We keep getting asked for a self-retracting lifeline for steel erectors and roof crews: a reel that hangs overhead, with 10 m of usable steel wire line that clips to the ring on the back of a harness. Users weigh 60 to 140 kg with tools. A fall has to end within 1 m, with no more than 6 kN on the body, and that includes a fall with the line fully out. In normal work it should follow people at up to 1 m/s without locking and take up its own slack, pulling between 5 and 50 N at the harness. If someone lets go, the end mustn't come back faster than 3.5 m/s.

The standards want 15 kN static for the whole device, 22 kN for the connectors and 16 kN on the face of their gates. Harness rings are up to 16 mm thick, and anchor eyes up to 20 mm. It lives outdoors, from -40 to 54 °C. Keep it under 8.5 kg and under 750 mm from anchor to hook when it hangs, and let one gloved hand carry it. Inspectors want to see the works without opening it, and anyone should be able to tell that it has taken a fall. A worn line should be replaceable without stripping the mechanism.

We'd sell about 10,000 a year, in the middle of the market: not the cheapest, but no showpiece either. We're a fall protection maker and can pay for proper tooling at that volume. Two limits: our press brake can't fold a channel much deeper than it is wide, and assembly is by hand at benches, so nothing should need setting by feel.

**Design reasoning**

**What a fall asks of the reel**

A 140 kg user weighs 1.37 kN. If the reel locks at 2.1 m/s, he carries ½ × 140 × 2.1² = 309 J. A solid stop that gives 50 mm would average 309 / 0.05 + 1370 = 7.5 kN, so something must slip below 6 kN. It must also slip well above 1.4 kN, or he keeps falling. The other cases are 15 kN static, years of winding, and a line let go at full reach.

**Rope and drum**

The rope is 5 mm 7x19 galvanised, rated 17.7 kN. By area, 4 mm would hold about 11 kN, so it is out.

Five layers of five turns lie on a 120 mm barrel, 26 mm wide. Two layers would need a barrel about 70 mm wide and a much deeper reel. A barrel of 80 mm would spread the pull between full and empty drum by about 1.6; here it is 80.5 / 62.5 = 1.29, which matters because the brake holds a torque, not a force.

Twenty-two turns pay out 10 m. A 4 mm aluminium pin then holds back the last three turns, 3 × 2π × 62.5 mm = 1.18 m. A fall at full reach folds the pin, and the brake still has rope to pay out.

**A brake nobody adjusts**

A tear-out pack at the harness adds length and works once. A disc clutch with a nut needs setting by feel. I use a bought tolerance ring, squeezed between a brass core on the shaft and a steel carrier, slipping at 270 N m. That gives 270 / 0.0805 = 3.4 kN on the full drum and 270 / 0.0625 = 4.3 kN on the last layer, plus bearing friction. Brakes that test more than 15% off get another ring. At the top of that band, 310 / 0.0625 = 5.0 kN, or about 5.3 kN with friction.

**Locking**

A rocking pawl on the frame depends on how the reel hangs. Two pawls on the carrier fly out by speed instead, into a ring of eight teeth, so a tooth comes within 45 degrees. One pawl may take everything: 310 N m / 39 mm = 8 kN on its 10 mm pin, 101 MPa in shear. Carrier, pawls and ring are investment cast in 420 stainless and hardened, with 1.5 mm radii at the tooth roots.

**Load round the case, not through it**

Inspectors want to see in, so the case is two mouldings of clear PC with an even 3 mm wall. Aluminium of that wall weighs 2.25 times as much and needs windows. In a fall the case takes only the rope's side push on the guide.

The load runs through a U of 3 mm hardened stainless. A single plate with an overhung shaft would see 15 kN × 38 mm = 570 N m, or 740 MPa in a 19.9 mm journal. Bearings in both legs bring that down to about 300 MPa. The legs are some 210 mm deep and 78 mm apart, beyond our press brake, so the U is pierced and bent in a die.

Its flat bridge would fold under the swivel. A cast saddle 14 mm thick spans beneath it, at 15 kN × 77 mm / 4 over 588 mm³ = 490 MPa. Bushes screwed to the saddle peg the legs, so the lock's torque cannot rack them.

**Taking up slack without whipping back**

The clock spring sits behind the drum: 17 x 0.7 mm strip, rated for 30 turns. Preload and full rope use 3.5 + 25.3 = 28.8 turns, so the spring is never the stop. At rest it pulls 1.2 N m / 0.0805 m = 15 N, less 7 N of hook and bumper and some friction, leaving about 6 N. At 10 m it pulls about 36 N before friction and hanging weight.

On a free return about 120 J of the spring's work is left over. A 96-tooth rim spins a 10-tooth pinion 9.6 times as fast as the drum, and two loose bronze shoes rub in a nylon cup. Their drag rises with the square of speed, so a walking user hardly feels it.

**The two ends**

Hook, hook eye and carabiner body are drop forged in 42CrMo4, with draft and a flat parting, and drilled afterwards. The hook opens 19.5 mm, and only when the palm lever is squeezed, because the lever's arms block the gate's. The carabiner opens about 25 mm after a quarter turn of its sleeve.

In the hook's swivel two 2.5 mm aluminium pins shear at 2 × 4.9 mm² × 205 MPa = 2 kN. That is above a hanging user's 1.4 kN and below the weakest brake's 2.9 kN. The hook then drops 3.7 mm and a red sleeve shows.

**Making the rest at 10,000 a year**

- Handle, guide, spring cup, lid, covers, damper cup and pinion are moulded, with cored walls and draft.
- Drum sides are blanked from 3 mm aluminium. The hub is die cast around a drafted core, then broached to its hexagon.
- The shaft is cut from hexagon bar, so only its journals are turned and ground.
- Hook gate and lever are stamped from 2.5 mm C45.
- Rope, clock spring, tolerance ring, rear and swivel bushes, O-rings and fasteners are bought; the small springs are coiled here.

**Order of assembly**

1. Set saddle and post in the chassis, and rivet in the lock ring.
2. Build the brake and test its slip torque.
3. Build the drum: anchor plate, rope, reserve pin, spring and lid.
4. Put brake and drum between the legs, and push the shaft through.
5. Pin the drum, wind the rear cap 3.5 turns with a key, and screw it down.
6. Fit the guide, swage on the hook, push on the bumper and draw the pin.
7. Close the case, add damper and handle, then rivet on the carabiner.

To change the rope, the case comes off and the drum is pinned. The rope's stop leaves through a keyhole, and the spring stays wound.

**Check against the brief**

- Reach 10 m: to be tested; 10.05 m to the pin by sums, so only 0.05 m is in hand for the way the rope lays.
- Force under 6 kN: 5.3 kN at worst by sums at room temperature; to be tested at -40 and 54 °C too.
- Stop within 1 m: to be tested. Locking takes 0.22 m of free fall plus 0.06 m to a tooth, and the weakest brake another 0.27 m: about 0.55 m. The late lock, up to 2.1 m/s in free fall or with the reel lying flat, is already counted. The 1.18 m in reserve covers it at full reach, but the load that folds the pin has still to be worked out.
- No locking at 1 m/s: to be tested; I expect 1.1 m/s at the earliest.
- Pull 5 to 50 N: to be tested. The low end rests on the spring's rated torque, so each lot is checked at 3.5 turns.
- Return under 3.5 m/s: to be tested; estimated 2.5 hanging, 3.1 lying flat.
- 15 kN static: to be tested. Ferrules keep about 90% of the rope's strength, 15.9 kN. A spoke root of the chassis may yield locally at the highest slip torque; that stays open until the 4.8 mm spokes are widened or their 1.5 mm corners eased.
- Connectors 22 kN, gates 16 kN: to be tested. The hook's lever rivet may see 27 kN, 350 MPa in double shear, with little in hand. The carabiner's 4 mm hinge rivet has only about 3 mm of steel beside its hole. Before release the lever rivet must get thicker or stronger, and the hinge be worked out at 16 and 22 kN.
- Rings of 16 mm and eyes of 20 mm: met, 19.5 and 25 mm.
- Outdoors, -40 to 54 °C: missed at the cold end. Hardened 420 resists rust and wear but is not tough enough in that cold, so release needs a tougher stainless in the load path. The clear PC needs a UV-stable grade and the NBR O-rings a low-temperature one; neither is specified yet.
- Mass 7.66 kg of 8.5 and length 680 mm of 750: met.
- Carrying: the handle swings out to leave roughly 40 to 60 mm; to be tried with gloves.
- Inspection, rope change: met; the case is clear, and the 11 mm stop passes the 12 mm keyhole.
- Fall indication: to be tested; the pins' 2 kN is a sum.
- Years of winding: not shown; at 30 turns the clock spring sees 1800 MPa, so its cycle life must be tested.
- No setting by feel: met; brakes are tested and sorted.
- Cost: not costed.

design.py (build123d, millimetres) builds the pieces and their assembly, and ends with product, the parts list, where each made piece names the folder of its shop programs. Its other words: bodies: what moves as one, the first standing still; joins: how the copies of a body hold; joints: a tree, each at 0 in the pose drawn; after: joints that move first; holds_by: the pair that keeps a setting, or hand, or load; flexible: thin and springy; stops: copies that meet at the end of a range; couples: gears, screws, belts and cables; springs: their two ends; cables: drawn only; order: each copy with the way it comes from, and how far; show: about six seconds of the product at work; stands: false if it is held, hung or bolted down; mounted: what a wall, door or bench holds; set: formed after fitting; in_place: wound, tied or threaded where it sits; carries: the load of its use; yearly: how many are made in a year; spec: the ratings, loads, sizes and flows of such a product; turn: leaves its place by turning. Part 1 of 3:

FILE: design.py
"""Self-retracting lifeline: 10 m of 5 mm steel cable, centrifugal lock, tolerance-ring brake."""
from functools import cache
from math import acos, atan2, cos, degrees, dist, pi, radians, sin, tan

from build123d import *


def polar(radius, angle):
    return radius * cos(radians(angle)), radius * sin(radians(angle))


def mirrored(corners):
    """The corners of a right half, followed by those of its left half."""
    return corners + [(-x, y, r) for x, y, r in reversed(corners) if x]


# Reel pieces are drawn about the drum's axis: x right, y up, z toward the front.
# Outlines list corners (x, y, corner radius); belts list circles (x, y, radius), anticlockwise.

WALL, DRAFT = 3, 2
CASE_R, LEDGE, CROWN, HUMP_TOP, V_TOP, BOSS_TOP = 111, 25, 53, 50, 56, 58
RIM_OUT, RIM_HIGH, TONGUE = 2, 3, 2
TOP_BOLTS = [(-40, 108), (40, 108)]
BOLT_R, BOLT_HOLE, TOP_HOLE, TOP_BUSH_D, TOP_BUSH_L, HANDLE_BUSH_L = 113, 5.5, 8.3, 8, 7, 12
SIDE_BOLTS = [polar(BOLT_R, 200), polar(BOLT_R, -20)]
LEG_BOLT, EXIT_BOLT = polar(BOLT_R, 222), (92, -83)
DAMPER_ANGLE = 210.5
MODULE, RIM_TEETH, PINION_TEETH, SHIFT, RIM_THINNING, PINION_THINNING = 2, 96, 10, 0.3, 0.55, 0.15
DAMPER_AT = polar(MODULE * (RIM_TEETH + PINION_TEETH) / 2, DAMPER_ANGLE)
GUIDE_END = [(*EXIT_BOLT, 6.5), (75, -87, 6.5), (62, -93, 5), (76, -90, 6)]
SKIRT = [(0, 0, CASE_R), (-95, -28, 24.5), (*DAMPER_AT, 19.5), (*LEG_BOLT, 14), (0, 0, CASE_R), (102, -36, 15.7)]
HUMP = [(47, 109, 14), (0, -19, 150), (-47, 109, 14), (-53, 72, 12), (53, 72, 12)]
NOSE = [(*EXIT_BOLT, 11.5), (63, -24, 12), (34, -50, 12), (62, -93, 10), (76, -90, 11)]
LEG_COVER = [(*LEG_BOLT, 12.5), (-42, -57, 14), (-59, -28, 14)]
LABEL_PAD = [(14, 127, 6), (-14, 127, 6), (-14, 112, 6), (14, 112, 6)]
LABEL = (30, 16)
BOLT_POCKETS = [[(*TOP_BOLTS[0], 10), (-40, 150, 10)], [(*TOP_BOLTS[1], 13), (90, 106, 13), (40, 150, 13)]]
RIB_ANGLES = [8, 28, 48, 132, 152, 172, 251, 270, 289]
CHEVRON = mirrored([(8, 28, 6), (44, 88, 4), (28, 92, 4), (0, 60, 6)])
V_DRAFT, V_RIB, V_SQUEEZE = 3, 3, 0.3

# Chassis and anchor swivel
PLATE, PLATE_BEND, INSIDE, BRIDGE = 3, 4.5, 39, 123  # half the depth between the plates
OUTSIDE = INSIDE + PLATE
SEAT = OUTSIDE + WALL
RING_R, WINDOW_R, BOSS_R, SPOKES, SPOKE_W = 65, 49, 25.5, 12, 4.8
BEARING_HOLE, CAP_SCREW_Y = 28, 21
NECK = mirrored([(52, 25, 0), (34, 58, 25), (34, 96, 4), (48, 100, 8), (48, 114.8, 6), (26, 114.8, 0.6), (26, BRIDGE, 0)])
EXIT_LEG = [(25, -45, 0), (57, -88.5, 3), (73, -80.5, 6), (91, -76, 3), (62, -12, 0)]
LEFT_LEG = [(*LEG_BOLT, 7.5), (-42, -57, 9), (-59, -28, 9)]
RIVET_AT, LOCK_RIVET, CROSS_RIVET = (25.1, 74.6), 7, 7
LOCK_RIVETS = [RIVET_AT, (-RIVET_AT[0], RIVET_AT[1]),
               *[tuple(Vector(side * RIVET_AT[0], RIVET_AT[1]).rotate(Axis.Z, -side * 120))[:2] for side in (1, -1)]]
SADDLE_W, SADDLE_H, SADDLE_HALF, SADDLE_BAR_R, SADDLE_BAR_T = 34, 14, INSIDE - 0.6, 6, 11
POST_D, POST_HEAD_D, POST_HEAD_H, POST_FILLET, POST_TOP, CROSS_RIVET_Y = 14, 24, 5, 0.8, 150, 142.5
BUSH_D, BUSH_L, BUSH_FLANGE = 16, 17, 1
SADDLE_FOOT = BRIDGE - PLATE - SADDLE_H
POST_SEAT = SADDLE_FOOT - BUSH_FLANGE
EYE_T, EYE_W, EYE_GAP, EYE_TOP, EYE_BEND = 3, 16, 15, 173.5, 6
TILT = (-46.8, 70.9)  # until the carabiner meets the case
SPACER_D, SPACER_WALL, SPACER_SOCKET = 10, 2, 8
LEG_SPACER_L = INSIDE + LEDGE - WALL
BEARING_BACK, COLLAR_D, COLLAR_T, CAP_TOP = 38.5, 31, 1.5, BOSS_TOP - WALL - 0.5
REAR_BUSH_D, REAR_BUSH_L, REAR_FLOOR, SPIGOT_D, SPIGOT_L, WINDING_KEY = 22, 10, -45.5, BEARING_HOLE - 0.1, 4, 8

HEX, JOURNAL, SHAFT_FRONT, SHAFT_REAR = 22, 20, 48, -44
BARREL_R, HALF_WIDTH, FLANGE_R, FLANGE_T, HUB_D, DRUM_PLATE_R, CUP_COLLAR_D = 60, 13, 97, 3, 34, 90, 38.5
DRUM_FACE = HALF_WIDTH + FLANGE_T
HUB_SCREW_R, HUB_BOSS_R = 55, 5.2
HUB_SCREWS = [polar(HUB_SCREW_R, 60 * k) for k in range(6)]
CABLE_D, CABLE_PITCH, PACK_R, STOP_D, STOP_L = 5, 5.15, 83, 11, 20
ANCHOR_X, ANCHOR_Y, ANCHOR_T, ANCHOR_W, ANCHOR_TAB = 3, 39, 5, 39, 32
KEYHOLE_D, KEYHOLE_W, KEYHOLE_L, ANCHOR_MIDDLE = 12, 6, 12, -1.5
ANCHOR_POCKET = [(-17, 66, 0), (-17, 44.3, 1), (-21.4, 44.3, 1), (-21.4, 34, 2), (-14, 17.7, 3), (12, 17.7, 3), (18.4, 34, 2), (18.4, 44.3, 1),
                 (5.7, 44.3, 1), (5.7, 59.3, 10.5), (34, 53.5, 0), (34, 66, 0)]
ANCHOR_BLOCK = [(-27.5, 66, 0), (-27.5, 47.5, 0), (-25.5, 33.5, 0), (-17, 14.4, 0), (15.5, 14.4, 0), (22.5, 33, 0), (27.5, 47.5, 0), (27.5, 66, 0)]
RESERVE_AT, RESERVE_D, RESERVE_L = polar(67.5, 160), 4, 35
PINNING_AT, PINNING_D = (0, 89), 6.5
GEAR_W, CUP_R, CUP_END, LID_T, LID_R, LID_SCREW_R, LID_SCREW_L = 7.5, 81, -35.5, 2, 88, 84.5, 10
CUP_FLOOR = -DRUM_FACE - 2
LID_SCREWS = [polar(LID_SCREW_R, 45 + 90 * k) for k in range(4)]
STRIP_W, STRIP_T = 17, 0.7

# Lock and brake
CORE_D, CORE_FLANGE_D, CORE_FLANGE_T, CORE_FRONT, CORE_SCREW_R = 48, 56, 1.5, 35.6, 17.5
SEAL_GROOVE, LAND_D, LAND_W, RING_W, WAVE_SQUEEZE = 2.5, 49.6, 0.9, 11, 0.2
CARRIER_BORE, CARRIER_HUB_D, SEAL_BORE, SEAL_DEPTH, LEAD_IN = 50, 60, 51.2, 2.3, 2
CARRIER_REAR, CARRIER_FLOOR, CARRIER_FRONT = 17.6, 29.2, 35.4
PAWL_R, PAWL_PIN, PAWL_T, PAWL_Z, PAWL_SWING = 39, 10, 6, 29.3, 17.2
PAWL_PLAY, PIN_L, PIN_FOOT = 0.2, 16, 19.2
PAWL_SPRING_ANGLE, PAWL_SPRING_FOOT, PAWL_SPRING_L, PAWL_SPRING_D, PAWL_WIRE = 112, 28.5, 14.5, 5, 0.3
LOCK_TEETH, TOOTH_TIP_R, TOOTH_ROOT_R, TOOTH_FACE = 8, 49.5, 55, 43
LOCK_T, ROOT_FILLET = 7.5, 1.5  # the pawl's nose has the radius of the root in which it seats
COVER_R, COVER_T = 48, 2.5
HEX_FRONT = CORE_FRONT + COVER_T

# Damper
DAMPER_D, DAMPER_BORE, DAMPER_MOUTH, DAMPER_END, SPINDLE_D, PINION_FRONT = 30, 25, -22.5, -47, 7, -12
SHOE_Z, SHOE_L = -44.3, 19
DAMPER_BOLTS, DAMPER_WAIST = [SIDE_BOLTS[0], LEG_BOLT], 13

# Handle
HANDLE_BACK = [(33, 137.5, 2.1), (62, 134, 60), (94, 116, 45), (121, 55, 100), (125.5, 12, 90), (123, -12, 2.5)]
HANDLE_FRONT = [(116, -11, 2.5), (116, 12, 10), (112.5, 22, 2.5), (116.5, 35, 11), (107, 44, 2.5), (107, 60, 11), (96, 67, 2.5),
                (91, 85, 14), (70, 96, 8), (66, 121, 14)]
GRIP_HALF, GRIP_EDGE, LUG_R, LUG_T, HANDLE_SWING = 14, 2, 12, 4, 33.5
FORK_KNEE, FORK_ROOT = 68, 103
FORK_WEB = [(71, 80, 0), (140, 80, 0), (140, 98.2, 0), (71, 97.2, 1)]

# Line end: heights from the drum's axis
LINE_X, NOZZLE_END, BUMPER_D, BUMPER_L = 81, -97, 25, 100
FERRULE_D, FERRULE_L, FERRULE_TOPS = 12, 27, (-124, -155)  # inside the bumper
LOOP_R, LOOP_Y, LAY = 10.5, -215, 33

# Snap hook
HOOK_WEB, HOOK_THICK, FORGE_DRAFT = 8, 12.8, 7
HOOK = [(-9, -1, 5), (-29, -8, 4), (-31.5, -14.5, 2), (-14, -14.5, 2), (-21.6, -29.5, 3), (-22.8, -39, 3), (-33, -56, 8),
        (-35, -66.5, 1.5), (-40.5, -65.9, 1.8), (-40, -127, 40), (33.5, -127, 32), (33.5, -73, 2.2), (28, -73, 2.2),
        (28, -93, 2), (18, -93, 2), (18, -113, 17), (-18, -113, 18), (-18, -87, 14), (3, -58, 10), (15.1, -49, 3), (15.1, -40, 3),
        (23.5, -30.5, 6), (23.5, -17, 2), (27, -13, 4), (20, -5, 20), (9, -1, 5)]
HOOK_BOWL = [(-45, -70, 0), (-45, -135, 0), (40, -135, 0), (40, -97, 0), (0, -97, 0), (-17, -84, 0), (-17, -52, 6), (-32, -52, 6), (-32, -70, 2)]
HOOK_CROWN = [(-24, -8.6, 1.5), (-24, -12.3, 1.5), (-13, -12.3, 8), (-2, -15.5, 25), (10, -12.8, 10), (23, -12.8, 1.5), (18.5, -6.8, 15), (8.5, -3, 5), (-8.5, -3, 5)]
HOOK_POCKET = [(-35.5, -76, 2.5), (-35, -98, 2.5), (-24.5, -98, 2.5), (-24.5, -86, 8), (-21, -77, 2.5)]
BARREL_D, BARREL_H, WASHER_D, WASHER_T, SHEAR_PIN, SHEAR_PIN_Y = 23, 20.5, 20, 2, 2.5, 15
NUT_D, NUT_H = 19, 4
STEM_D, STEM_H, NUT_THREAD, NUT_PITCH, NUT_FLATS, RELIEF, STAKE_D = 12.5, 12, 10, 1.25, 17, 2, 3
SWIVEL_BORE, RECESS_D, RECESS_H, INDICATOR_DROP, SHEAR_PIN_L = 17, 19.5, 4.5, 3.5, 4
BARREL_FOOT = WASHER_T + 0.1
INDICATOR_L = BARREL_H - RECESS_H + INDICATOR_DROP
NUT_SEAT = BARREL_FOOT + INDICATOR_L + 0.2
BOW_D, BOW_R, BOW_TOP = 8, 17.5, 65.5
LATCH_T, LATCH_BEND, GATE_RIVET = 2.5, 3.75, 6
LEVER_RIVET = 7  # it takes the locked gate's thrust, and has the heads of the gate's rivet
GATE_AT, GATE_GAP, GATE_DEPTH, GATE_SWING = (17.5, -26), 9.2, 10.5, 25.6
GATE_CHEEK = [(-8, 22, 2), (11, 22, 2), (25.4, 34.05, 1), (33.3, 32.25, 1), (34.8, 24, 20), (34.3, 16.5, 2), (46, 12.4, 30), (64, 11, 3)]
LEVER_AT, LEVER_GAP, LEVER_DEPTH, LEVER_LEAN, LEVER_SWING = (-24.5, -62), 15, 16, 7.5, 21
LEVER_CHEEK = [(-6, 8, 2), (-11, 12.5, 6), (-11, 21, 7), (4, 35.8, 1.2), (7.1, 34.9, 19), (10.5, 33.2, 1.2), (8, 19.5, 3), (42, 23, 8),
               (51, 14, 8), (48, 8, 2), (44, 8, 1)]
LEVER_KINK, KINK_ANGLE = 23.5, 15
LATCH_SPRING_D, LATCH_WIRE, LATCH_SPRING_L, LEVER_SPRING_ARM = 5.5, 0.6, 25, 28
HOOK_SPRING_D, HOOK_WIRE, HOOK_SPRING_L, GATE_SPRING_ARM, SPRING_SEAT = 5.7, 0.9, 32.5, 18.5, LATCH_T + 0.5

# Carabiner
ROD_D, LINK_L, LINK_BEND, LINK_CORNER, LINK_SLANT, LINK_GATE_X, TAB_T = 11, 116, 17, 14, 17, 41.5, 4.6
HINGE_Y, ROD_END, HINGE_PIN, LATCH_PIN, LATCH_Z, LINK_SWING = 30, 28.2, 4, 3, 56.5, 49.7
BAR_D, BAR_ENDS, BAR_SLOT, FORK_FLOOR, NOSE_FLOOR = 14, (-5, 60.5), 5.4, 18.5, 48.5
FINGER_TOP, FINGER_X, LATCH_HOLE_DEPTH = 14, 7.6, 12.8
BAR_SPRING_X, BAR_SPRING_LEAN, BAR_SPRING_D, BAR_WIRE, BAR_SPRING_L = -7.4, 10, 4.6, 0.9, 35  # it leans, to leave metal round the hinge rivet
SLEEVE_D, SLEEVE_BORE, SLEEVE_ENDS, SLEEVE_ROOM_D, SLEEVE_ROOM_TOP, KNURL = 21, 14.3, (7.5, 61), 17.5, 26, (26, 55)
NOSE_SLOT, FINGER_SLOT, STOP_PIN_Z, STOP_SLOT_W, STOP_SLOT_X = 9, 5.6, 40, 3.2, -3.9
TWIST_WIRE, TWIST_R, TWIST_PITCH, TWIST_TURNS, TWIST_Z = 0.9, 7.9, 1.3, 6.5, 15.8  # sleeve spring
TWIST_BEND, TWIST_LEGS, TWIST_TURN, TWIST_HOLE_D = 1.2, (3.2, 2.4), 29.1, 1.5

LOW = (Align.CENTER, Align.CENTER, Align.MIN)
HIGH = (Align.CENTER, Align.CENTER, Align.MAX)


def outline(corners, grow=0):
    with BuildSketch() as sketch:
        with BuildLine():
            FilletPolyline(*[c[:2] for c in corners], radius=[c[2] for c in corners], close=True)
        make_face()
        if grow:
            offset(amount=grow)
    return sketch.sketch


def belt(circles, grow=0):
    """The face inside a belt that is laid round the circles."""
    pairs = list(zip(circles, circles[1:] + circles[:1]))
    ways = [degrees(atan2(b[1] - a[1], b[0] - a[0]) - acos((a[2] - b[2]) / dist(a[:2], b[:2]))) for a, b in pairs]
    with BuildSketch() as sketch:
        with BuildLine():
            arcs = [CenterArc(c[:2], c[2] + grow, ways[k - 1], (ways[k] - ways[k - 1]) % 360) for k, c in enumerate(circles)]
            for a, b in zip(arcs, arcs[1:] + arcs[:1]):
                Line(a @ 1, b @ 0)
        make_face()
    return sketch.sketch


def disc(radius, x=0, y=0):
    return Pos(x, y) * Face(Wire.make_circle(radius))


def pad(face, start, end, slope=DRAFT, edge=0):
    """The face extruded from z = start to z = end, drafted by slope, its far edge rounded."""
    way = 1 if end > start else -1
    with BuildPart() as part:
        extrude(Pos(0, 0, start) * face, abs(end - start), dir=(0, 0, way))
        if slope:
            draft(part.faces().filter_by(lambda f: f.bounding_box().size.Z > 0.01), Plane((0, 0, start), z_dir=(0, 0, way)), slope)
        if edge:
            fillet(part.edges().group_by(Axis.Z)[-1 if way > 0 else 0], edge)
    return part.part


def turned(corners):
    """A body of revolution about z from corners (radius, z) or (radius, z, corner radius)."""
    with BuildPart() as part:
        with BuildSketch(Plane.XZ):
            add(outline([(*c, 0)[:3] for c in corners]))
        revolve()
    return part.part


def tube(outer, bore, length):
    return turned([(bore / 2, 0), (outer / 2, 0), (outer / 2, length), (bore / 2, length)])


def k_factor(thick, radius):
    return 0.38 if radius <= thick else 0.43


def allowance(thick, radius, angle=90):
    return radians(angle) * (radius + k_factor(thick, radius) * thick)


def fold(blank, thick, bends):
    """The blank folded up on both sides of its x axis; bends are (y at which it starts, inner radius, angle)."""
    with BuildPart() as part:
        for side in (0, 180):
            flat, place, done = pad(Rot(0, 0, side) * blank, 0, thick, 0), Rot(0, 0, side), 0
            for start, radius, angle in [*bends, (500, 0, 0)]:
                leg = flat & Solid.make_box(1000, start - done, thick, Plane((-500, done, 0)))
                add(place * leg)
                if angle:
                    hinge = Axis((0, start, thick + radius), (1, 0, 0))
                    bend = Solid.revolve(leg.faces().sort_by(Axis.Y)[-1], angle, hinge)
                    add(place * (bend if angle > 45 else bend & pad(Rot(0, 0, side) * blank, 0, 2 * thick, 0)))
                    done = start + allowance(thick, radius, angle)
                    place *= Pos(hinge.position) * Rot(angle, 0, 0) * Pos(0, -done, -thick - radius)
    return part.part


def gear(teeth, shift, thinning):
    """Involute teeth of 20 degrees, one of them on +x."""
    pitch = MODULE * teeth / 2
    base, tip, root = pitch * cos(radians(20)), pitch + MODULE * (0.88 + shift), pitch - MODULE * (1.25 - shift)
    involute = lambda r: tan(acos(min(base / r, 1))) - acos(min(base / r, 1))
    half = lambda r: degrees((pi / 2 + 2 * shift * tan(radians(20)) - thinning / MODULE) / teeth + involute(pitch) - involute(r))
    radii, step = (root, (root + tip) / 2, tip), 360 / teeth
    with BuildSketch() as sketch:
        with BuildLine():
            for k in range(teeth):
                rise = ThreePointArc(*[polar(r, k * step - half(r)) for r in radii])
                fall = ThreePointArc(*[polar(r, k * step + half(r)) for r in reversed(radii)])
                Line(rise @ 1, fall @ 0)
                Line(fall @ 1, polar(root, (k + 1) * step - half(root)))
        make_face()
    return sketch.sketch


def hexagon(across):
    with BuildSketch() as sketch:
        RegularPolygon(across / 2, 6, major_radius=False)
    return sketch.sketch


def countersink(d, hole, depth):
    """The room for a countersunk screw whose head lies flush at z = 0."""
    head = 2.24 * d / 2 + 0.1
    return turned([(0, 0), (head, 0), (hole / 2, hole / 2 - head), (hole / 2, -depth), (0, -depth)])


# ---------------------------------------------------------------- case

@cache
def case_body(front, inset):
    """The solid form of a case half, drawn in by inset."""
    pads = [(SKIRT, LEDGE, 4), (HUMP, HUMP_TOP, 7), (NOSE, SEAT, 3.5), (LABEL_PAD, CROWN + 1, 3.5)] + [(LEG_COVER, SEAT, 3.5)] * front
    dome = [(0, 18), (107 - 1.2 * inset, 18), (90 - 0.6 * inset, 47.5 - inset, 10 - inset), (25, CROWN - inset, 100), (0, CROWN - inset)]
    chevron = outline(CHEVRON, WALL - inset + (OUTSIDE - 15) * tan(radians(V_DRAFT)))
    with BuildSketch() as lobes:
        Circle(17.5 - inset)
        with PolarLocations(15, 8):
            Circle(6.5 - inset)
    with BuildPart() as body:
        add([turned(dome), *[pad(belt(circles, -inset), 0, top - inset, edge=edge - inset) for circles, top, edge in pads]])
        with PolarLocations(0, 3):
            add(pad(chevron, 15, V_TOP - inset, V_DRAFT, max(2 - inset, 0)))
        if front:
            add(pad(lobes.sketch, SEAT, BOSS_TOP - inset, V_DRAFT))
        add([pad(belt(circles, inset + 1), SEAT + 15, SEAT - inset, 4) for circles in BOLT_POCKETS], mode=Mode.SUBTRACT)
    return body.part


def case_plan(grow):
    """The outline at the seam."""
    with BuildSketch() as plan:
        for circles in (SKIRT, HUMP, NOSE):
            add(belt(circles, grow))
    return plan.sketch


def case_notches():
    """The openings on the seam for the swivel post and the bumper, and a drain."""
    with BuildPart() as notches:
        with Locations((0, BRIDGE + 10)):
            Cylinder(POST_D / 2 + 0.5, 24, rotation=(90, 0, 0))
        with Locations((LINE_X, NOZZLE_END - 4)):
            Cylinder(BUMPER_D / 2 + 1, 30, rotation=(90, 0, 0))
        with Locations((-10, -CASE_R)):
            Cylinder(2.2, 12, rotation=(90, 0, 0))
    return notches.part


def case_half(front):
    seats = [*[(at, TOP_BUSH_D + 0.5, SEAT) for at in TOP_BOLTS], (EXIT_BOLT, BOLT_HOLE, SEAT), (LEG_BOLT, BOLT_HOLE, SEAT if front else LEDGE)]
    holes = [pad(disc(d / 2, *at), seat - WALL, seat, 0) for at, d, seat in seats]
    holes += [pad(disc(BOLT_HOLE / 2 + 0.25, *at), 0, LEDGE, 0.5) for at in SIDE_BOLTS]
    ribs = [pad(disc(2.5, *polar(CASE_R - WALL - 0.3, angle)), LEDGE - 2, 0, 1) for angle in RIB_ANGLES]
    bosses = [pad(disc(5.3, *at), LEDGE - 2, 0, 1) for at in SIDE_BOLTS]
    with BuildPart() as case:
        add([case_body(front, 0), pad(case_plan(RIM_OUT), 0, RIM_HIGH, 0)])
        add(case_body(front, WALL), mode=Mode.SUBTRACT)
        add(ribs + bosses)
        if front:
            with BuildSketch(mode=Mode.PRIVATE) as label:
                with Locations((0, 119.5)):
                    RectangleRounded(*LABEL, 1)
            holes += [pad(case_plan(0.4) - case_plan(-1.6), 0, TONGUE, 0), pad(disc(12), BOSS_TOP, BOSS_TOP - 1, 30),
                      pad(label.sketch, CROWN + 1, CROWN + 0.6, 0)]
        else:
            add(pad(case_plan(0.2) - case_plan(-1.4) - belt(LABEL_PAD), 0, 0.3 - TONGUE, 0))
            add(pad(disc(SPACER_D / 2 + 2, *LEG_BOLT), LEDGE - 2, LEDGE - WALL - SPACER_SOCKET, 1))
            holes += [damper_socket(), pad(disc(SPACER_D / 2 + 0.1, *LEG_BOLT), LEDGE - WALL, 0, -0.5)]
        add([*holes, case_notches()], mode=Mode.SUBTRACT)
    return case.part


def bolt_lands(grow=0):
    """The ledge stays whole round the damper's two bolts; the pinion just passes between these lands."""
    return [disc(dist(at, DAMPER_AT) - DAMPER_WAIST + grow, *at) for at in DAMPER_BOLTS]


def damper_socket():
    return pad(disc(DAMPER_D / 2 + 0.55, *DAMPER_AT), V_TOP + 1, 20, 0.6) - [pad(land, LEDGE, 19, -0.6) for land in bolt_lands()]


def make_front_case():
    return case_half(True)


def make_rear_case():
    """Like the front half, with a tongue and the sockets of damper and leg spacer"""
    return case_half(False).mirror(Plane.XY)


def make_v_insert():
    """A chevron frame that is squeezed between a groove of the case and the chassis."""
    high = V_TOP - WALL - OUTSIDE + V_SQUEEZE
    with BuildPart() as insert:
        add(pad(outline(CHEVRON, V_SQUEEZE), 0, high, V_DRAFT))
        add(pad(outline(CHEVRON, -V_RIB), 0, high, -1), mode=Mode.SUBTRACT)
        with BuildSketch():
            with Locations((0, 57)):
                Ellipse(14, 7.5)
        extrude(amount=V_RIB)
    return insert.part

def make_cable_guide():
    upright = Plane((LINE_X, NOZZLE_END, 0), x_dir=(1, 0, 0), z_dir=(0, 1, 0))
    with BuildPart() as guide:
        add(pad(belt([GUIDE_END[0], (76, -83, 7), *GUIDE_END[2:]], 0.25), 0, INSIDE, 0.5))
        add(pad(belt(GUIDE_END, -0.2), INSIDE, OUTSIDE, 0))
        add(pad(disc(1.5, 76, -88.5), OUTSIDE, OUTSIDE - 2, 2), mode=Mode.SUBTRACT)
        mirror(about=Plane.XY)
        add(upright * pad(disc(7), 7, 0, 0))
        add(guide_cores(), mode=Mode.SUBTRACT)
        for side in (1, -1):
            add(pad(disc(3, *EXIT_BOLT), side * OUTSIDE, 0, 0.5), mode=Mode.SUBTRACT)
        add(upright * turned([(0, 0), (5, 0), (3.2, 2), (3, 6), (0, 6)]), mode=Mode.SUBTRACT)
    return guide.part


def guide_cores():
    """The funnel and the pocket, which open upward."""
    upright = Plane((LINE_X, NOZZLE_END, 0), x_dir=(1, 0, 0), z_dir=(0, 1, 0))
    with BuildPart() as cores:
        add(upright * pad(outline([(-20.5, -39.6, 1.2), (5.8, -39.6, 1.2), (7.2, 0, 50), (5.8, 39.6, 1.2), (-20.5, 39.6, 1.2)]), 25, 0, 1))
        add(upright * pad(disc(7.3), 0, 10), mode=Mode.SUBTRACT)
        add(pad(outline([(55, -97, 0), (76, -94, 0), (95, -87, 0), (95, -60, 0), (55, -60, 0)]), -OUTSIDE, OUTSIDE, 0), mode=Mode.INTERSECT)
        add(upright * turned([(0, 6), (3, 6), (4.4, 10), (4.7, 25), (0, 25)]))
    return cores.part


def handle_arm():
    """The side view of the fork."""
    x, y = TOP_BOLTS[1]
    return belt([(x, y, LUG_R), (x + 90, y, LUG_R + 3.2)])


def handle_fork(inset):
    """The top view of the fork, as a solid: its outside, or with inset its inside."""
    half = SEAT + LUG_T + 0.2 - inset
    plan = mirrored([(half + 0.3, 20, 0), (half - 0.2, FORK_KNEE - inset / 2, 6), (8, FORK_ROOT + 6 - 1.3 * inset, 0)])
    return Plane.ZX * pad(outline(plan), 80, 135, 0)


def handle_inside(inset):
    """All that lies on the case's side of the handle's back, less inset."""
    corners = [(-40, 146, 0), *HANDLE_BACK[1:-1], (120.5, -34, 0), (-40, -34, 0)]
    return pad(outline(corners, -inset), -70, 70, 0)


def make_handle():
    with BuildPart() as handle:
        add(handle_fork(0) & handle_inside(GRIP_EDGE + 0.3))
        add(pad(handle_arm(), -60, 60, 0), mode=Mode.INTERSECT)
        add(handle_fork(LUG_T - 0.1) & handle_inside(GRIP_EDGE + WALL) - pad(outline(FORK_WEB), -60, 60, 0), mode=Mode.SUBTRACT)
        with BuildPart():
            add(Rot(0, -0.6, 0) * pad(outline(HANDLE_BACK + HANDLE_FRONT), -5, GRIP_HALF - 1.3, 0, GRIP_EDGE))
            split(bisect_by=Plane.XY)
            mirror(about=Plane.XY)
        with BuildPart(mode=Mode.SUBTRACT):
            for low, high in ((-8, 21), (23.5, 43), (45.5, 66), (68.5, 94.5), (97.5, 113), (115, 130)):
                window = mirrored([(GRIP_HALF - 3, low, 2), (GRIP_HALF - 3, high, 2)])
                add(Plane((0, 0, 0), (0, 0, -1), (1, 0, 0)) * pad(outline(window), 45, 126, 0.6))
            add(handle_inside(WALL), mode=Mode.INTERSECT)
        with Locations(TOP_BOLTS[1]):
            Cylinder(TOP_BUSH_D / 2 + 0.15, 120, mode=Mode.SUBTRACT)
    return handle.part


# ---------------------------------------------------------------- chassis and swivel

def plate_face(front, stock):
    with BuildSketch() as plate:
        add(outline(NECK if front else mirrored([(42, 0, 0), *NECK[1:7]])))
        add(outline(EXIT_LEG if front else [(0, -35, 0), (28, -48, 15), *EXIT_LEG[1:4], (34, 55, 0)]))
        Circle(RING_R if front else 42)
        if front:
            add(belt(LEFT_LEG))
            with BuildSketch(mode=Mode.PRIVATE) as windows:
                Circle(WINDOW_R)
                Circle(BOSS_R, mode=Mode.SUBTRACT)
                with PolarLocations(0, SPOKES):
                    SlotArc(Edge.make_three_point_arc(polar(22, 8), polar(37, 12), polar(53, 21)), SPOKE_W, mode=Mode.SUBTRACT)
                fillet(windows.vertices(), 1.5)
            add(windows.sketch, mode=Mode.SUBTRACT)
            add(outline(mirrored([(0, 65, 3), (20, 86, 3)])), mode=Mode.SUBTRACT)
            add(belt([(62, -40, 4), (73, -66, 5)]), mode=Mode.SUBTRACT)
            with Locations(LOCK_RIVETS):
                Circle(LOCK_RIVET / 2 + 0.1, mode=Mode.SUBTRACT)
            add(disc(BOLT_HOLE / 2, *LEG_BOLT), mode=Mode.SUBTRACT)
        Circle(BEARING_HOLE / 2 - stock, mode=Mode.SUBTRACT)
    return plate.sketch


CHASSIS_BENDS = [(INSIDE - PLATE_BEND, PLATE_BEND, 90)]


def chassis_blank(stock=0):
    reach = INSIDE - PLATE_BEND + allowance(PLATE, PLATE_BEND) + BRIDGE - PLATE - PLATE_BEND
    with BuildSketch() as blank:
        add(Pos(0, -reach) * plate_face(False, stock))
        add(Pos(0, reach) * Rot(180, 0, 0) * plate_face(True, stock))
        Rectangle(2 * NECK[6][0], 2 * INSIDE)
        Circle(BUSH_D / 2 + 0.2, mode=Mode.SUBTRACT)
    return blank.sketch


def make_chassis():
    with BuildPart() as chassis:
        add(fold(chassis_blank(), PLATE, CHASSIS_BENDS))
        with Locations(*[Pos(0, -OUTSIDE, BRIDGE + side * CAP_SCREW_Y) for side in (1, -1)]):
            Cylinder(1.5, 4 * PLATE, rotation=(90, 0, 0), mode=Mode.SUBTRACT)  # M3
        with Locations([(x, 0, BRIDGE - y) for x, y in TOP_BOLTS]):
            Cylinder(TOP_HOLE / 2, 3 * OUTSIDE, rotation=(90, 0, 0), mode=Mode.SUBTRACT)
    return chassis.part


SADDLE_SCREWS = [(x, y - SADDLE_FOOT) for x, y in TOP_BOLTS]


def saddle_casting():
    """The bridge hangs on it; bushes screwed to its two bars peg the plates, so that the lock's torque can't rack them."""
    with BuildPart() as saddle:
        with BuildSketch(Plane.YZ):
            add(outline(mirrored([(SADDLE_HALF, 0, 0), (SADDLE_HALF, SADDLE_H, PLATE_BEND)])))
        extrude(amount=SADDLE_W / 2, both=True)
        bar = belt([(*at, SADDLE_BAR_R) for at in SADDLE_SCREWS])
        add([Plane.XZ * pad(bar, side * SADDLE_HALF, side * (SADDLE_HALF - SADDLE_BAR_T), 0) for side in (1, -1)])
    return saddle.part


def make_saddle():
    with BuildPart() as saddle:
        add(saddle_casting())
        Cylinder(BUSH_D / 2, SADDLE_H, align=LOW, mode=Mode.SUBTRACT)
        add([Plane.XZ * pad(disc(3, *at), -INSIDE, INSIDE, 0) for at in SADDLE_SCREWS], mode=Mode.SUBTRACT)  # M6
    return saddle.part


POST_PROFILE = [(0, -POST_HEAD_H), (POST_HEAD_D / 2 - 0.8, -POST_HEAD_H), (POST_HEAD_D / 2, 0.8 - POST_HEAD_H), (POST_HEAD_D / 2, 0),
                (POST_D / 2, 0, POST_FILLET), (POST_D / 2, POST_TOP - POST_SEAT - 0.8), (POST_D / 2 - 0.8, POST_TOP - POST_SEAT), (0, POST_TOP - POST_SEAT)]


def make_swivel_post():
    with BuildPart() as post:
        add(turned(POST_PROFILE))
        with Locations((0, 0, CROSS_RIVET_Y - POST_SEAT)):
            Cylinder(CROSS_RIVET / 2 + 0.1, POST_HEAD_D, rotation=(0, 90, 0), mode=Mode.SUBTRACT)
    return post.part


EYE_BENDS = [(EYE_GAP / 2 - EYE_BEND, EYE_BEND, 90)]


def swivel_eye_blank():
    reach = EYE_BENDS[0][0] + allowance(EYE_T, EYE_BEND) + EYE_TOP - EYE_T - EYE_BEND - CROSS_RIVET_Y
    with BuildSketch() as blank:
        SlotCenterToCenter(2 * reach, EYE_W, rotation=90)
        with Locations((0, reach), (0, -reach)):
            Circle(CROSS_RIVET / 2 + 0.1, mode=Mode.SUBTRACT)
    return blank.sketch


def make_swivel_eye():
    return fold(swivel_eye_blank(), EYE_T, EYE_BENDS)


def make_leg_spacer():
    return tube(SPACER_D, SPACER_D - 2 * SPACER_WALL, LEG_SPACER_L)


def make_front_bearing():
    """It bears the cable's pull and the thrust of one pawl, 9.5 kN together; the hub cap keeps it in."""
    r, bore, top = BEARING_HOLE / 2 + 0.04, JOURNAL / 2 + 0.05, OUTSIDE + COLLAR_T
    return turned([(bore + 0.4, BEARING_BACK), (r - 0.4, BEARING_BACK), (r, BEARING_BACK + 0.4), (r, OUTSIDE), (COLLAR_D / 2, OUTSIDE),
                   (COLLAR_D / 2, top), (bore, top), (bore, BEARING_BACK + 0.4)])


def make_hub_cap():
    r, seat, brim = COLLAR_D / 2 - 0.04, OUTSIDE + COLLAR_T, SEAT + 0.5
    with BuildPart() as cap:
        add(turned([(r, OUTSIDE), (22.5, OUTSIDE), (22.3, brim, 0.5), (12.9, brim, 1), (12.6, CAP_TOP, 2), (0, CAP_TOP), (0, CAP_TOP - 2),
                    (10.5, CAP_TOP - 2, 1), (10.7, seat), (r, seat)]))
        with PolarLocations(0, 8, 22.5):
            add(pad(belt([(12.2, 0, 1), (20.5, 0, 1)]), brim - 0.5, brim + 3, 2))
    return cap.part


def rear_cap_casting(stock):
    r, bore, tip, step = SPIGOT_D / 2, REAR_BUSH_D / 2, CUP_FLOOR - 0.5, SPIGOT_L - OUTSIDE
    with BuildPart() as cap:
        add(pad(belt([(0, 0, 19), (0, CAP_SCREW_Y, 6), (0, 0, 19), (0, -CAP_SCREW_Y, 6)]), -OUTSIDE, -SEAT))
        add(turned([(0, REAR_FLOOR - WALL), (13, REAR_FLOOR - WALL, 2), (r + 0.5, -SEAT), (r + 1.3 * stock, -OUTSIDE), (r + stock, step), (r - 0.1, step),
                    (r - 0.4, tip - 1.5), (r - 1, tip), (0, tip)]))
        add(turned([(0, tip), (bore + 0.6, tip), (bore + 0.1, CUP_END + 0.5), (bore - stock, CUP_END), (bore - 1.7 * stock, REAR_FLOOR), (0, REAR_FLOOR)]), mode=Mode.SUBTRACT)
        add(pad(outline([(0.7, 8, 0), (0.7, 16, 0), (-3.5, 16, 0), (-3.5, 8, 0)]), tip, CUP_END, 2), mode=Mode.SUBTRACT)
        add(pad(hexagon(WINDING_KEY + 0.2), REAR_FLOOR, REAR_FLOOR - WALL, -2), mode=Mode.SUBTRACT)
        add([pad(disc(1.7, 0, side * CAP_SCREW_Y), -OUTSIDE, -SEAT, -2) for side in (1, -1)], mode=Mode.SUBTRACT)
    return cap.part


def make_rear_cap():
    """It holds the rear bush. Its slotted tube is the arbor of the clock spring, which a hexagon key winds up."""
    return rear_cap_casting(0)


# ---------------------------------------------------------------- drum

ANCHOR = Pos(0, ANCHOR_Y) * Rot(-90, 0, 0)


def make_shaft():
    r = JOURNAL / 2 - 0.05
    with BuildPart() as shaft:
        add(turned([(0, SHAFT_REAR), (r - 1, SHAFT_REAR), (r, SHAFT_REAR + 1), (r, -DRUM_FACE, 0.8), (12, -DRUM_FACE), (13, 1 - DRUM_FACE),
                    (13, HEX_FRONT - 2), (11, HEX_FRONT), (r, HEX_FRONT, 0.4), (r, SHAFT_FRONT - 1), (r - 1, SHAFT_FRONT), (0, SHAFT_FRONT)]))
        add(pad(hexagon(HEX), SHAFT_REAR, SHAFT_FRONT, 0), mode=Mode.INTERSECT)
    return shaft.part


def hub_casting():
    """The pocket takes the cable's stop, and its nose leads the rope onto the barrel. A cored lead in each boss starts the drill."""
    with BuildPart() as hub:
        add(pad(disc(BARREL_R) & Pos(0, 0.7) * Face.make_rect(3 * BARREL_R, 2 * BARREL_R), 0, HALF_WIDTH, 1))  # flat for the gate
        with BuildSketch(mode=Mode.PRIVATE) as cells:
            Circle(BARREL_R - 4.5)
            Circle(HUB_D / 2 + 0.8, mode=Mode.SUBTRACT)
            with Locations([Rot(0, 0, -60 * k) * Pos(35, 0) for k in range(4)]):
                Rectangle(50, 4, mode=Mode.SUBTRACT)
            with Locations(HUB_SCREWS):
                Circle(HUB_BOSS_R, mode=Mode.SUBTRACT)
            add(outline(ANCHOR_BLOCK), mode=Mode.SUBTRACT)
            fillet(cells.vertices(), 1.2)
            add([belt([(13, 50.2, 1.8), (21, 50.2, 1.8)]), disc(1.6, -21.8, 50)])
        add([pad(cell, 1.5, HALF_WIDTH, -3) for cell in cells.faces()], mode=Mode.SUBTRACT)
        add([pad(disc(1.55, *at), HALF_WIDTH, 5, 2) for at in HUB_SCREWS], mode=Mode.SUBTRACT)
        add(pad(disc(HUB_D / 2), HALF_WIDTH, DRUM_FACE, 2))
        add([pad(disc(HEX / 2 - 0.2), DRUM_FACE, 0, 2.5), pad(outline(ANCHOR_POCKET), 0, HALF_WIDTH, -2)], mode=Mode.SUBTRACT)
        mirror(about=Plane.XY)
    return hub.part


def make_drum_hub():
    with BuildPart() as hub:
        add(hub_casting())
        add(pad(hexagon(HEX + 0.1), -DRUM_FACE, DRUM_FACE, 0), mode=Mode.SUBTRACT)
        with Locations(HUB_SCREWS):
            Cylinder(2, 2 * HALF_WIDTH, mode=Mode.SUBTRACT)  # M4
    return hub.part


def drum_cheek(radius, bore):
    """A side of the drum, with the slot for a tab of the anchor plate."""
    with BuildSketch() as cheek:
        Circle(radius)
        Circle(bore / 2, mode=Mode.SUBTRACT)
        with Locations((ANCHOR_MIDDLE, ANCHOR_Y + ANCHOR_T / 2 + 0.15)):
            SlotCenterToCenter(ANCHOR_TAB, ANCHOR_T + 0.4, mode=Mode.SUBTRACT)
    return cheek.sketch


def drum_flange_blank():
    """A 6 mm pin through the slot of the chassis' leg and the outer hole holds the drum against its spring."""
    return drum_cheek(FLANGE_R, HUB_D + 0.3) - disc(PINNING_D / 2, *PINNING_AT)


def make_drum_flange():
    with BuildPart() as flange:
        add(pad(drum_flange_blank(), HALF_WIDTH, DRUM_FACE, 0))
        with Locations([(*at, DRUM_FACE) for at in HUB_SCREWS]):
            add(countersink(4, 4.5, FLANGE_T), mode=Mode.SUBTRACT)
        with Locations(RESERVE_AT):
            Cylinder(RESERVE_D / 2, DRUM_FACE, align=LOW, mode=Mode.SUBTRACT)
    return flange.part


def drum_plate_blank():
    return drum_cheek(DRUM_PLATE_R, CUP_COLLAR_D + 0.5) - disc(RESERVE_D / 2 + 0.3, *RESERVE_AT)


def make_drum_plate():
    """The drum's rear side, which keeps the rope's spreading force off the spring cup."""
    with BuildPart() as plate:
        add(pad(drum_plate_blank(), -DRUM_FACE, -HALF_WIDTH, 0))
        with Locations([Location((*at, -DRUM_FACE), (180, 0, 0)) for at in HUB_SCREWS]):
            add(countersink(4, 4.5, FLANGE_T), mode=Mode.SUBTRACT)
        with Locations([(*at, -HALF_WIDTH) for at in LID_SCREWS]):
            add(countersink(2.5, 3.2, FLANGE_T), mode=Mode.SUBTRACT)
    return plate.part


def anchor_plate_blank():
    """The cable's stop goes in through the keyhole and slides to the slot's end."""
    w, tab, shoulder = ANCHOR_W / 2, ANCHOR_TAB / 2, HALF_WIDTH - 0.3
    side = [(tab, 0.2 - DRUM_FACE, 1), (tab, -shoulder, 0.5), (w, -shoulder, 1), (w, shoulder, 1), (tab, shoulder, 0.5), (tab, DRUM_FACE - 0.2, 1)]
    with BuildSketch() as blank:
        add(Pos(ANCHOR_MIDDLE, 0) * outline(mirrored(side)))
        with Locations((ANCHOR_X - KEYHOLE_L, 0)):
            Circle(KEYHOLE_D / 2, mode=Mode.SUBTRACT)
        SlotCenterPoint((ANCHOR_X - KEYHOLE_L / 2, 0), (ANCHOR_X, 0), KEYHOLE_W, mode=Mode.SUBTRACT)
    return blank.sketch


def make_anchor_plate():
    return pad(anchor_plate_blank(), 0, ANCHOR_T, 0)


def make_spring_cup():
    """The gear rim and the wall round the clock spring; the middle of its floor is the drum's rear thrust face."""
    with BuildPart() as cup:
        add(pad(Rot(0, 0, DAMPER_ANGLE) * gear(RIM_TEETH, -SHIFT, RIM_THINNING), -HALF_WIDTH, -HALF_WIDTH - GEAR_W, 0.6))
        add(pad(disc(DRUM_PLATE_R + 0.5), -HALF_WIDTH - GEAR_W, CUP_FLOOR, 2), mode=Mode.SUBTRACT)
        add(pad(disc(DRUM_PLATE_R + 0.6), -HALF_WIDTH, -DRUM_FACE, 2), mode=Mode.SUBTRACT)
        add(turned([(CUP_R, CUP_FLOOR), (CUP_R + 2.6, CUP_FLOOR), (CUP_R + 2.4, CUP_END), (CUP_R + 0.3, CUP_END)]))
        add(pad(disc(CUP_COLLAR_D / 2) - disc(HUB_D / 2 + 0.1), -DRUM_FACE, -HALF_WIDTH - 0.1, 1))
        with Locations(LID_SCREWS):
            add(pad(disc(3.4), CUP_FLOOR, CUP_END, 1))
            add([pad(disc(1.3), end, (CUP_END - DRUM_FACE) / 2, 0.5) for end in (CUP_END, -DRUM_FACE)], mode=Mode.SUBTRACT)
        add(pad(outline([(-0.65, CUP_R - 2, 0), (5, CUP_R - 2, 0), (5, CUP_R + 5, 0), (-0.65, CUP_R + 5, 0)]), CUP_END, CUP_FLOOR, 1), mode=Mode.SUBTRACT)
        add(pad(disc(JOURNAL / 2 + 1), CUP_FLOOR, -DRUM_FACE, 0.6), mode=Mode.SUBTRACT)
    return cup.part


def make_spring_lid():
    with BuildPart() as lid:
        add(pad(disc(LID_R + 0.6), CUP_END, CUP_END - LID_T))
        Cylinder(BEARING_HOLE / 2 + 1, 2 * INSIDE, mode=Mode.SUBTRACT)
        with Locations([Location((*at, CUP_END - LID_T), (180, 0, 0)) for at in LID_SCREWS]):
            add(countersink(2.5, 3.2, LID_T), mode=Mode.SUBTRACT)
    return lid.part


def make_clock_spring():
    """Hooked in arbor and cup. Of its 13 m and 1220 g, nine turns are drawn"""
    inner, outer = BEARING_HOLE / 2 + STRIP_T / 2, CUP_R - STRIP_T / 2
    radii = [inner + 0.5 * k for k in range(3)] + [18, 23, 30, 38, 47, 56, 64, 71, 75] + [outer - 0.5 * k for k in range(6, -1, -1)]
    ends = [(0, r * (-1) ** k) for k, r in enumerate(radii)]
    with BuildPart() as spring:
        with BuildSketch():
            for (_, a), (_, b) in zip(ends, ends[1:]):
                SlotArc(Edge.make_three_point_arc((0, a), ((a - b) / 2, (a + b) / 2), (0, b)), STRIP_T)
            add([belt([(0, y, STRIP_T / 2), (0, y + leg, STRIP_T / 2)]) for y, leg in ((inner, -2.8), (outer, 4))])
            add(belt([(0, outer + 4, STRIP_T / 2), (-7, outer + 3.5, STRIP_T / 2)]))
        extrude(amount=STRIP_W)
    return spring.part


def make_cable():
    """The tail that leads to the stop, and five layers of five turns on the drum, drawn as one coil"""
    turns = [(PACK_R - CABLE_D / 2, (k - 2) * CABLE_PITCH) for k in range(5)]
    with BuildPart() as cable:
        with BuildSketch(Plane.XZ):
            with Locations((BARREL_R, 0)):
                Rectangle(PACK_R - CABLE_D / 2 - BARREL_R + 0.5, 2 * HALF_WIDTH - 0.1, align=(Align.MIN, Align.CENTER))
            with Locations(turns):
                Circle(CABLE_D / 2)
        revolve()
        add(ANCHOR * pad(disc(CABLE_D / 2, ANCHOR_X), -STOP_L, BARREL_R + 2 - ANCHOR_Y, 0))
        with Locations(RESERVE_AT):
            Cylinder(RESERVE_D / 2 + 0.1, 2 * DRUM_FACE, mode=Mode.SUBTRACT)
    return cable.part


# ---------------------------------------------------------------- lock and brake

CORE_SHOULDER = DRUM_FACE + CORE_FLANGE_T
LANDS = (CORE_SHOULDER + SEAL_GROOVE, CORE_FRONT - SEAL_GROOVE - LAND_W)  # they hold the tolerance ring in its place and off the O-rings
CORE_PROFILE = [(0, DRUM_FACE), (CORE_FLANGE_D / 2, DRUM_FACE), (CORE_FLANGE_D / 2, CORE_SHOULDER), (CORE_D / 2, CORE_SHOULDER),
                *[corner for z in LANDS for corner in ((CORE_D / 2, z), (LAND_D / 2, z), (LAND_D / 2, z + LAND_W), (CORE_D / 2, z + LAND_W))],
                (CORE_D / 2, CORE_FRONT - 0.4), (CORE_D / 2 - 0.4, CORE_FRONT), (0, CORE_FRONT)]
CORE_SCREWS = [polar(CORE_SCREW_R, a) for a in (30, 150, 270)]


def make_brake_core():
    with BuildPart() as core:
        add(turned(CORE_PROFILE))
        add(pad(hexagon(HEX + 0.1), DRUM_FACE, CORE_FRONT, 0), mode=Mode.SUBTRACT)
        with Locations([(*at, CORE_FRONT) for at in CORE_SCREWS]):
            Cylinder(1.5, 9, align=HIGH, mode=Mode.SUBTRACT)  # M3
            Cylinder(1.25, 11, align=HIGH, mode=Mode.SUBTRACT)
    return core.part

def make_tolerance_ring():
    """A split band of 0.5 mm strip; its waves stand outward, at their free height, and the carrier squeezes them."""
    r = CORE_D / 2
    with BuildPart() as ring:
        add(tube(CORE_D + 1, CORE_D - 0.04, RING_W))
        with BuildSketch(Plane.XY.offset(1.2)):
            with PolarLocations(CARRIER_BORE / 2 + WAVE_SQUEEZE - 2, 24, 7.5):
                Circle(2)
            Circle(r + 0.2, mode=Mode.SUBTRACT)
        extrude(amount=RING_W - 2.4)
        with Locations((r, 0)):
            Box(4, 1.5, 3 * RING_W, mode=Mode.SUBTRACT)
    return ring.part


def carrier_casting(stock):
    with BuildPart() as carrier:
        add(pad(belt([(0, 0, CARRIER_HUB_D / 2 + 1), (0, PAWL_R, 9), (0, 0, CARRIER_HUB_D / 2 + 1), (0, -PAWL_R, 9)]), CARRIER_REAR - stock, CARRIER_FLOOR, 0))
        add(pad(disc(CARRIER_HUB_D / 2), CARRIER_FLOOR, CARRIER_FRONT + stock, 0))
        Cylinder(CARRIER_BORE / 2 - stock, 100, mode=Mode.SUBTRACT)
    return carrier.part


CARRIER_MOUTH = [(SEAL_BORE / 2 + 0.5, 0), (SEAL_BORE / 2, 0.8), (SEAL_BORE / 2, SEAL_DEPTH), (CARRIER_BORE / 2, SEAL_DEPTH + LEAD_IN)]


def make_pawl_carrier():
    """At each end of its bore a chamfer leads the O-ring in, and a cone the waves of the tolerance ring."""
    with BuildPart() as carrier:
        add(carrier_casting(0))
        with Locations((0, 0, CARRIER_REAR), Location((0, 0, CARRIER_FRONT), (180, 0, 0))):
            add(turned([(0, 0), *CARRIER_MOUTH, (0, SEAL_DEPTH + LEAD_IN)]), mode=Mode.SUBTRACT)
        with Locations((0, 0, PIN_FOOT - 0.5)), PolarLocations(PAWL_R, 2, 90):
            Cylinder(PAWL_PIN / 2 + 0.015, PIN_L, align=LOW, mode=Mode.SUBTRACT)
        with Locations((0, 0, PAWL_Z + PAWL_T / 2)), PolarLocations(PAWL_SPRING_FOOT, 2, PAWL_SPRING_ANGLE):
            Cylinder(PAWL_SPRING_D / 2 + 0.1, 5, rotation=(0, 90, 0), align=LOW, mode=Mode.SUBTRACT)
    return carrier.part


def pawl_casting():
    """Nose to the right of the pivot, tail with the spring's seat to the left."""
    seat = PAWL_SPRING_FOOT + PAWL_SPRING_L
    tail = [(seat - 1.5, -6, 0.8), (seat - 1.5, -3, 0.5), (seat, -3, 0.3), (seat, 3, 0.3), (seat - 1.5, 3, 0.5), (seat - 1.5, 5, 0.8), (46.8, 5, 1.5), (46.8, -7, 15), (43.5, -14, 0), (36, -14, 0)]
    with BuildSketch() as pawl:
        add(outline([(0, 47.2, 0), (0, 31, 0), (12, 29.5, 20), (19, 23, 2), (*polar(47.8, 45.5), ROOT_FILLET), (19, 47.2, 45)]))
        add(Rot(0, 0, PAWL_SPRING_ANGLE) * outline(tail))
        with Locations((0, PAWL_R)):
            Circle(8.7)
    return pad(Pos(0, -PAWL_R) * pawl.sketch, PAWL_PLAY, PAWL_T - PAWL_PLAY, 0)


def make_pawl():
    with BuildPart() as pawl:
        add(pawl_casting())
        Cylinder(PAWL_PIN / 2 + 0.1, PAWL_T, align=LOW, mode=Mode.SUBTRACT)
    return pawl.part


def make_lock_ring():
    """A seated pawl lies flat on the face of a tooth."""
    step = 360 / LOCK_TEETH
    tooth = [(TOOTH_TIP_R - 0.4, 0.5, 0.6), (TOOTH_ROOT_R + 0.9, 0.8, ROOT_FILLET), (TOOTH_ROOT_R + 0.3, 14, 40), (TOOTH_ROOT_R, 28, 15)]
    with BuildPart() as ring:
        with BuildSketch(Plane.XY.offset(PAWL_Z)):
            Circle(RING_R - 0.5)
            for x, y in LOCK_RIVETS:
                add(belt([(x, y, 7.5), (0.7 * x, 0.7 * y, 9)]))
            add(outline([(*polar(r, TOOTH_FACE + k * step + a), c) for k in range(LOCK_TEETH) for r, a, c in tooth]), mode=Mode.SUBTRACT)
        extrude(amount=LOCK_T)
        with Locations([(x, y, INSIDE) for x, y in LOCK_RIVETS]):
            Cylinder(7, INSIDE - PAWL_Z - LOCK_T, align=HIGH)
        with Locations(LOCK_RIVETS):
            Cylinder(LOCK_RIVET / 2 + 0.15, 100, mode=Mode.SUBTRACT)
    return ring.part


def make_lock_cover():
    with BuildPart() as cover:
        add(pad(disc(COVER_R), CORE_FRONT, HEX_FRONT))
        add(pad(hexagon(HEX + 0.4), CORE_FRONT, HEX_FRONT, 0), mode=Mode.SUBTRACT)
        with Locations([(*at, HEX_FRONT) for at in CORE_SCREWS]):
            add(countersink(3, 3.4, COVER_T), mode=Mode.SUBTRACT)
    return cover.part


# ---------------------------------------------------------------- damper, about its own axis

def make_damper_cup():
    """Its spigot is notched for the lands of the rear case, which key it."""
    r, bore, floor = DAMPER_D / 2, DAMPER_BORE / 2, DAMPER_END + 2.5
    ears = [(x - DAMPER_AT[0], y - DAMPER_AT[1]) for x, y in DAMPER_BOLTS]
    with BuildPart() as cup:
        add(pad(belt([(*at, 6) for at in ears]), -LEDGE, -LEDGE - WALL))
        add(turned([(0, DAMPER_END), (r - 0.3, DAMPER_END, 2), (r, -LEDGE), (r, DAMPER_MOUTH), (0, DAMPER_MOUTH)]))
        add(pad(disc(bore + 0.2), DAMPER_MOUTH, floor, 0.5), mode=Mode.SUBTRACT)
        notches = [Pos(*DAMPER_AT).inverse() * land for land in bolt_lands(0.2)] + [belt([(0, 0, 4), (*at, 4)]) for at in ears]
        add([pad(notch, -LEDGE, DAMPER_MOUTH, -1) for notch in notches], mode=Mode.SUBTRACT)
        add(pad(disc(SPINDLE_D / 2), floor, PINION_FRONT + 0.3, 0.5))
        add(pad(disc(1.2), PINION_FRONT + 0.3, PINION_FRONT - 11, 0.5), mode=Mode.SUBTRACT)
        add(pad(disc(1.8), DAMPER_END, PINION_FRONT - 14, 1), mode=Mode.SUBTRACT)
        with Locations([(*at, -LEDGE) for at in ears]):
            Cylinder(BOLT_HOLE / 2, WALL, align=HIGH, mode=Mode.SUBTRACT)
    return cup.part


def make_damper_pinion():
    """Pinion, disc and the two vanes that drive the shoes."""
    back, floor = -HALF_WIDTH - GEAR_W - 1.5, DAMPER_END + 2.7
    with BuildPart() as pinion:
        add(pad(Rot(0, 0, DAMPER_ANGLE + 180 + 180 / PINION_TEETH) * gear(PINION_TEETH, SHIFT, PINION_THINNING), PINION_FRONT - 2, back, 0))
        add(pad(disc(5.8), PINION_FRONT - 2, PINION_FRONT))
        add(pad(disc(DAMPER_BORE / 2 - 0.2), back, SHOE_Z + SHOE_L + 0.3))
        add(pad(disc(5.8), back, floor, 0.6))
        add(pad(belt([(-10.4, 0, 1.4), (10.4, 0, 1.4)]), back, floor, 0.6))
        add(pad(disc(SPINDLE_D / 2 + 0.15), floor, PINION_FRONT, 0.5), mode=Mode.SUBTRACT)
    return pinion.part


def make_damper_shoe():
    with BuildPart() as shoe:
        with BuildSketch() as ring:
            Circle(DAMPER_BORE / 2 - 0.1)
            Circle(6, mode=Mode.SUBTRACT)
            split(bisect_by=Plane.XZ.offset(1.6))
            fillet(ring.vertices(), 0.8)
        extrude(amount=SHOE_L)
    return shoe.part


# ---------------------------------------------------------------- line end, about the cable

def make_bumper():
    """It grips both ferrules, and a shoulder inside it meets the upper one."""
    r, shoulder, grip = BUMPER_D / 2, FERRULE_TOPS[0] + 1 - NOZZLE_END, FERRULE_TOPS[1] - FERRULE_L - NOZZLE_END
    return turned([(CABLE_D / 2 + 0.3, 0), (r - 0.6, 0, 2), (r + 0.2, -BUMPER_L, 1.5), (9.8, -BUMPER_L), (FERRULE_D / 2 - 0.4, grip + 5),
                   (FERRULE_D / 2 - 0.5, shoulder), (4.2, shoulder)])


def loop_path(start):
    """The middle of the rope round the thimble, from the given way along its legs."""
    neck = FERRULE_TOPS[1] - FERRULE_L - LOOP_Y
    lean = degrees(atan2(LOOP_R - CABLE_D / 2, neck))
    x, y = polar(LOOP_R, lean)
    top = Vector(CABLE_D / 2, neck) + (Vector(x, y) - Vector(CABLE_D / 2, neck)) * start
    with BuildLine() as path:
        Line(top, (x, y))
        ThreePointArc((x, y), (0, -LOOP_R), (-x, y))
        Line((-x, y), (-top.X, top.Y))
    return path.wire()


def make_cable_eye():
    """The rope's six strands round the thimble, and its two parts side by side in the ferrules."""
    path, r = loop_path(0.03), CABLE_D / 2
    with BuildSketch() as strands:
        Circle(0.7 * r)
        with PolarLocations(0.64 * r, 6):
            Circle(0.36 * r)
    count, section = 72, strands.sketch.face().outer_wire()
    places = [Plane(path @ (k / count), (0, 0, 1), path % (k / count)) for k in range(count + 1)]
    with BuildPart() as eye:
        add(Solid.make_loft([p * Rot(0, 0, 360 * path.length * k / count / LAY) * section for k, p in enumerate(places)]))
        for side in (1, -1):
            with Locations((side * (r + 0.05), (path @ 0).Y - 1.5)):
                Cylinder(r, FERRULE_TOPS[0] + 1 - LOOP_Y - (path @ 0).Y + 1.5, rotation=(-90, 0, 0), align=LOW)
    return eye.part
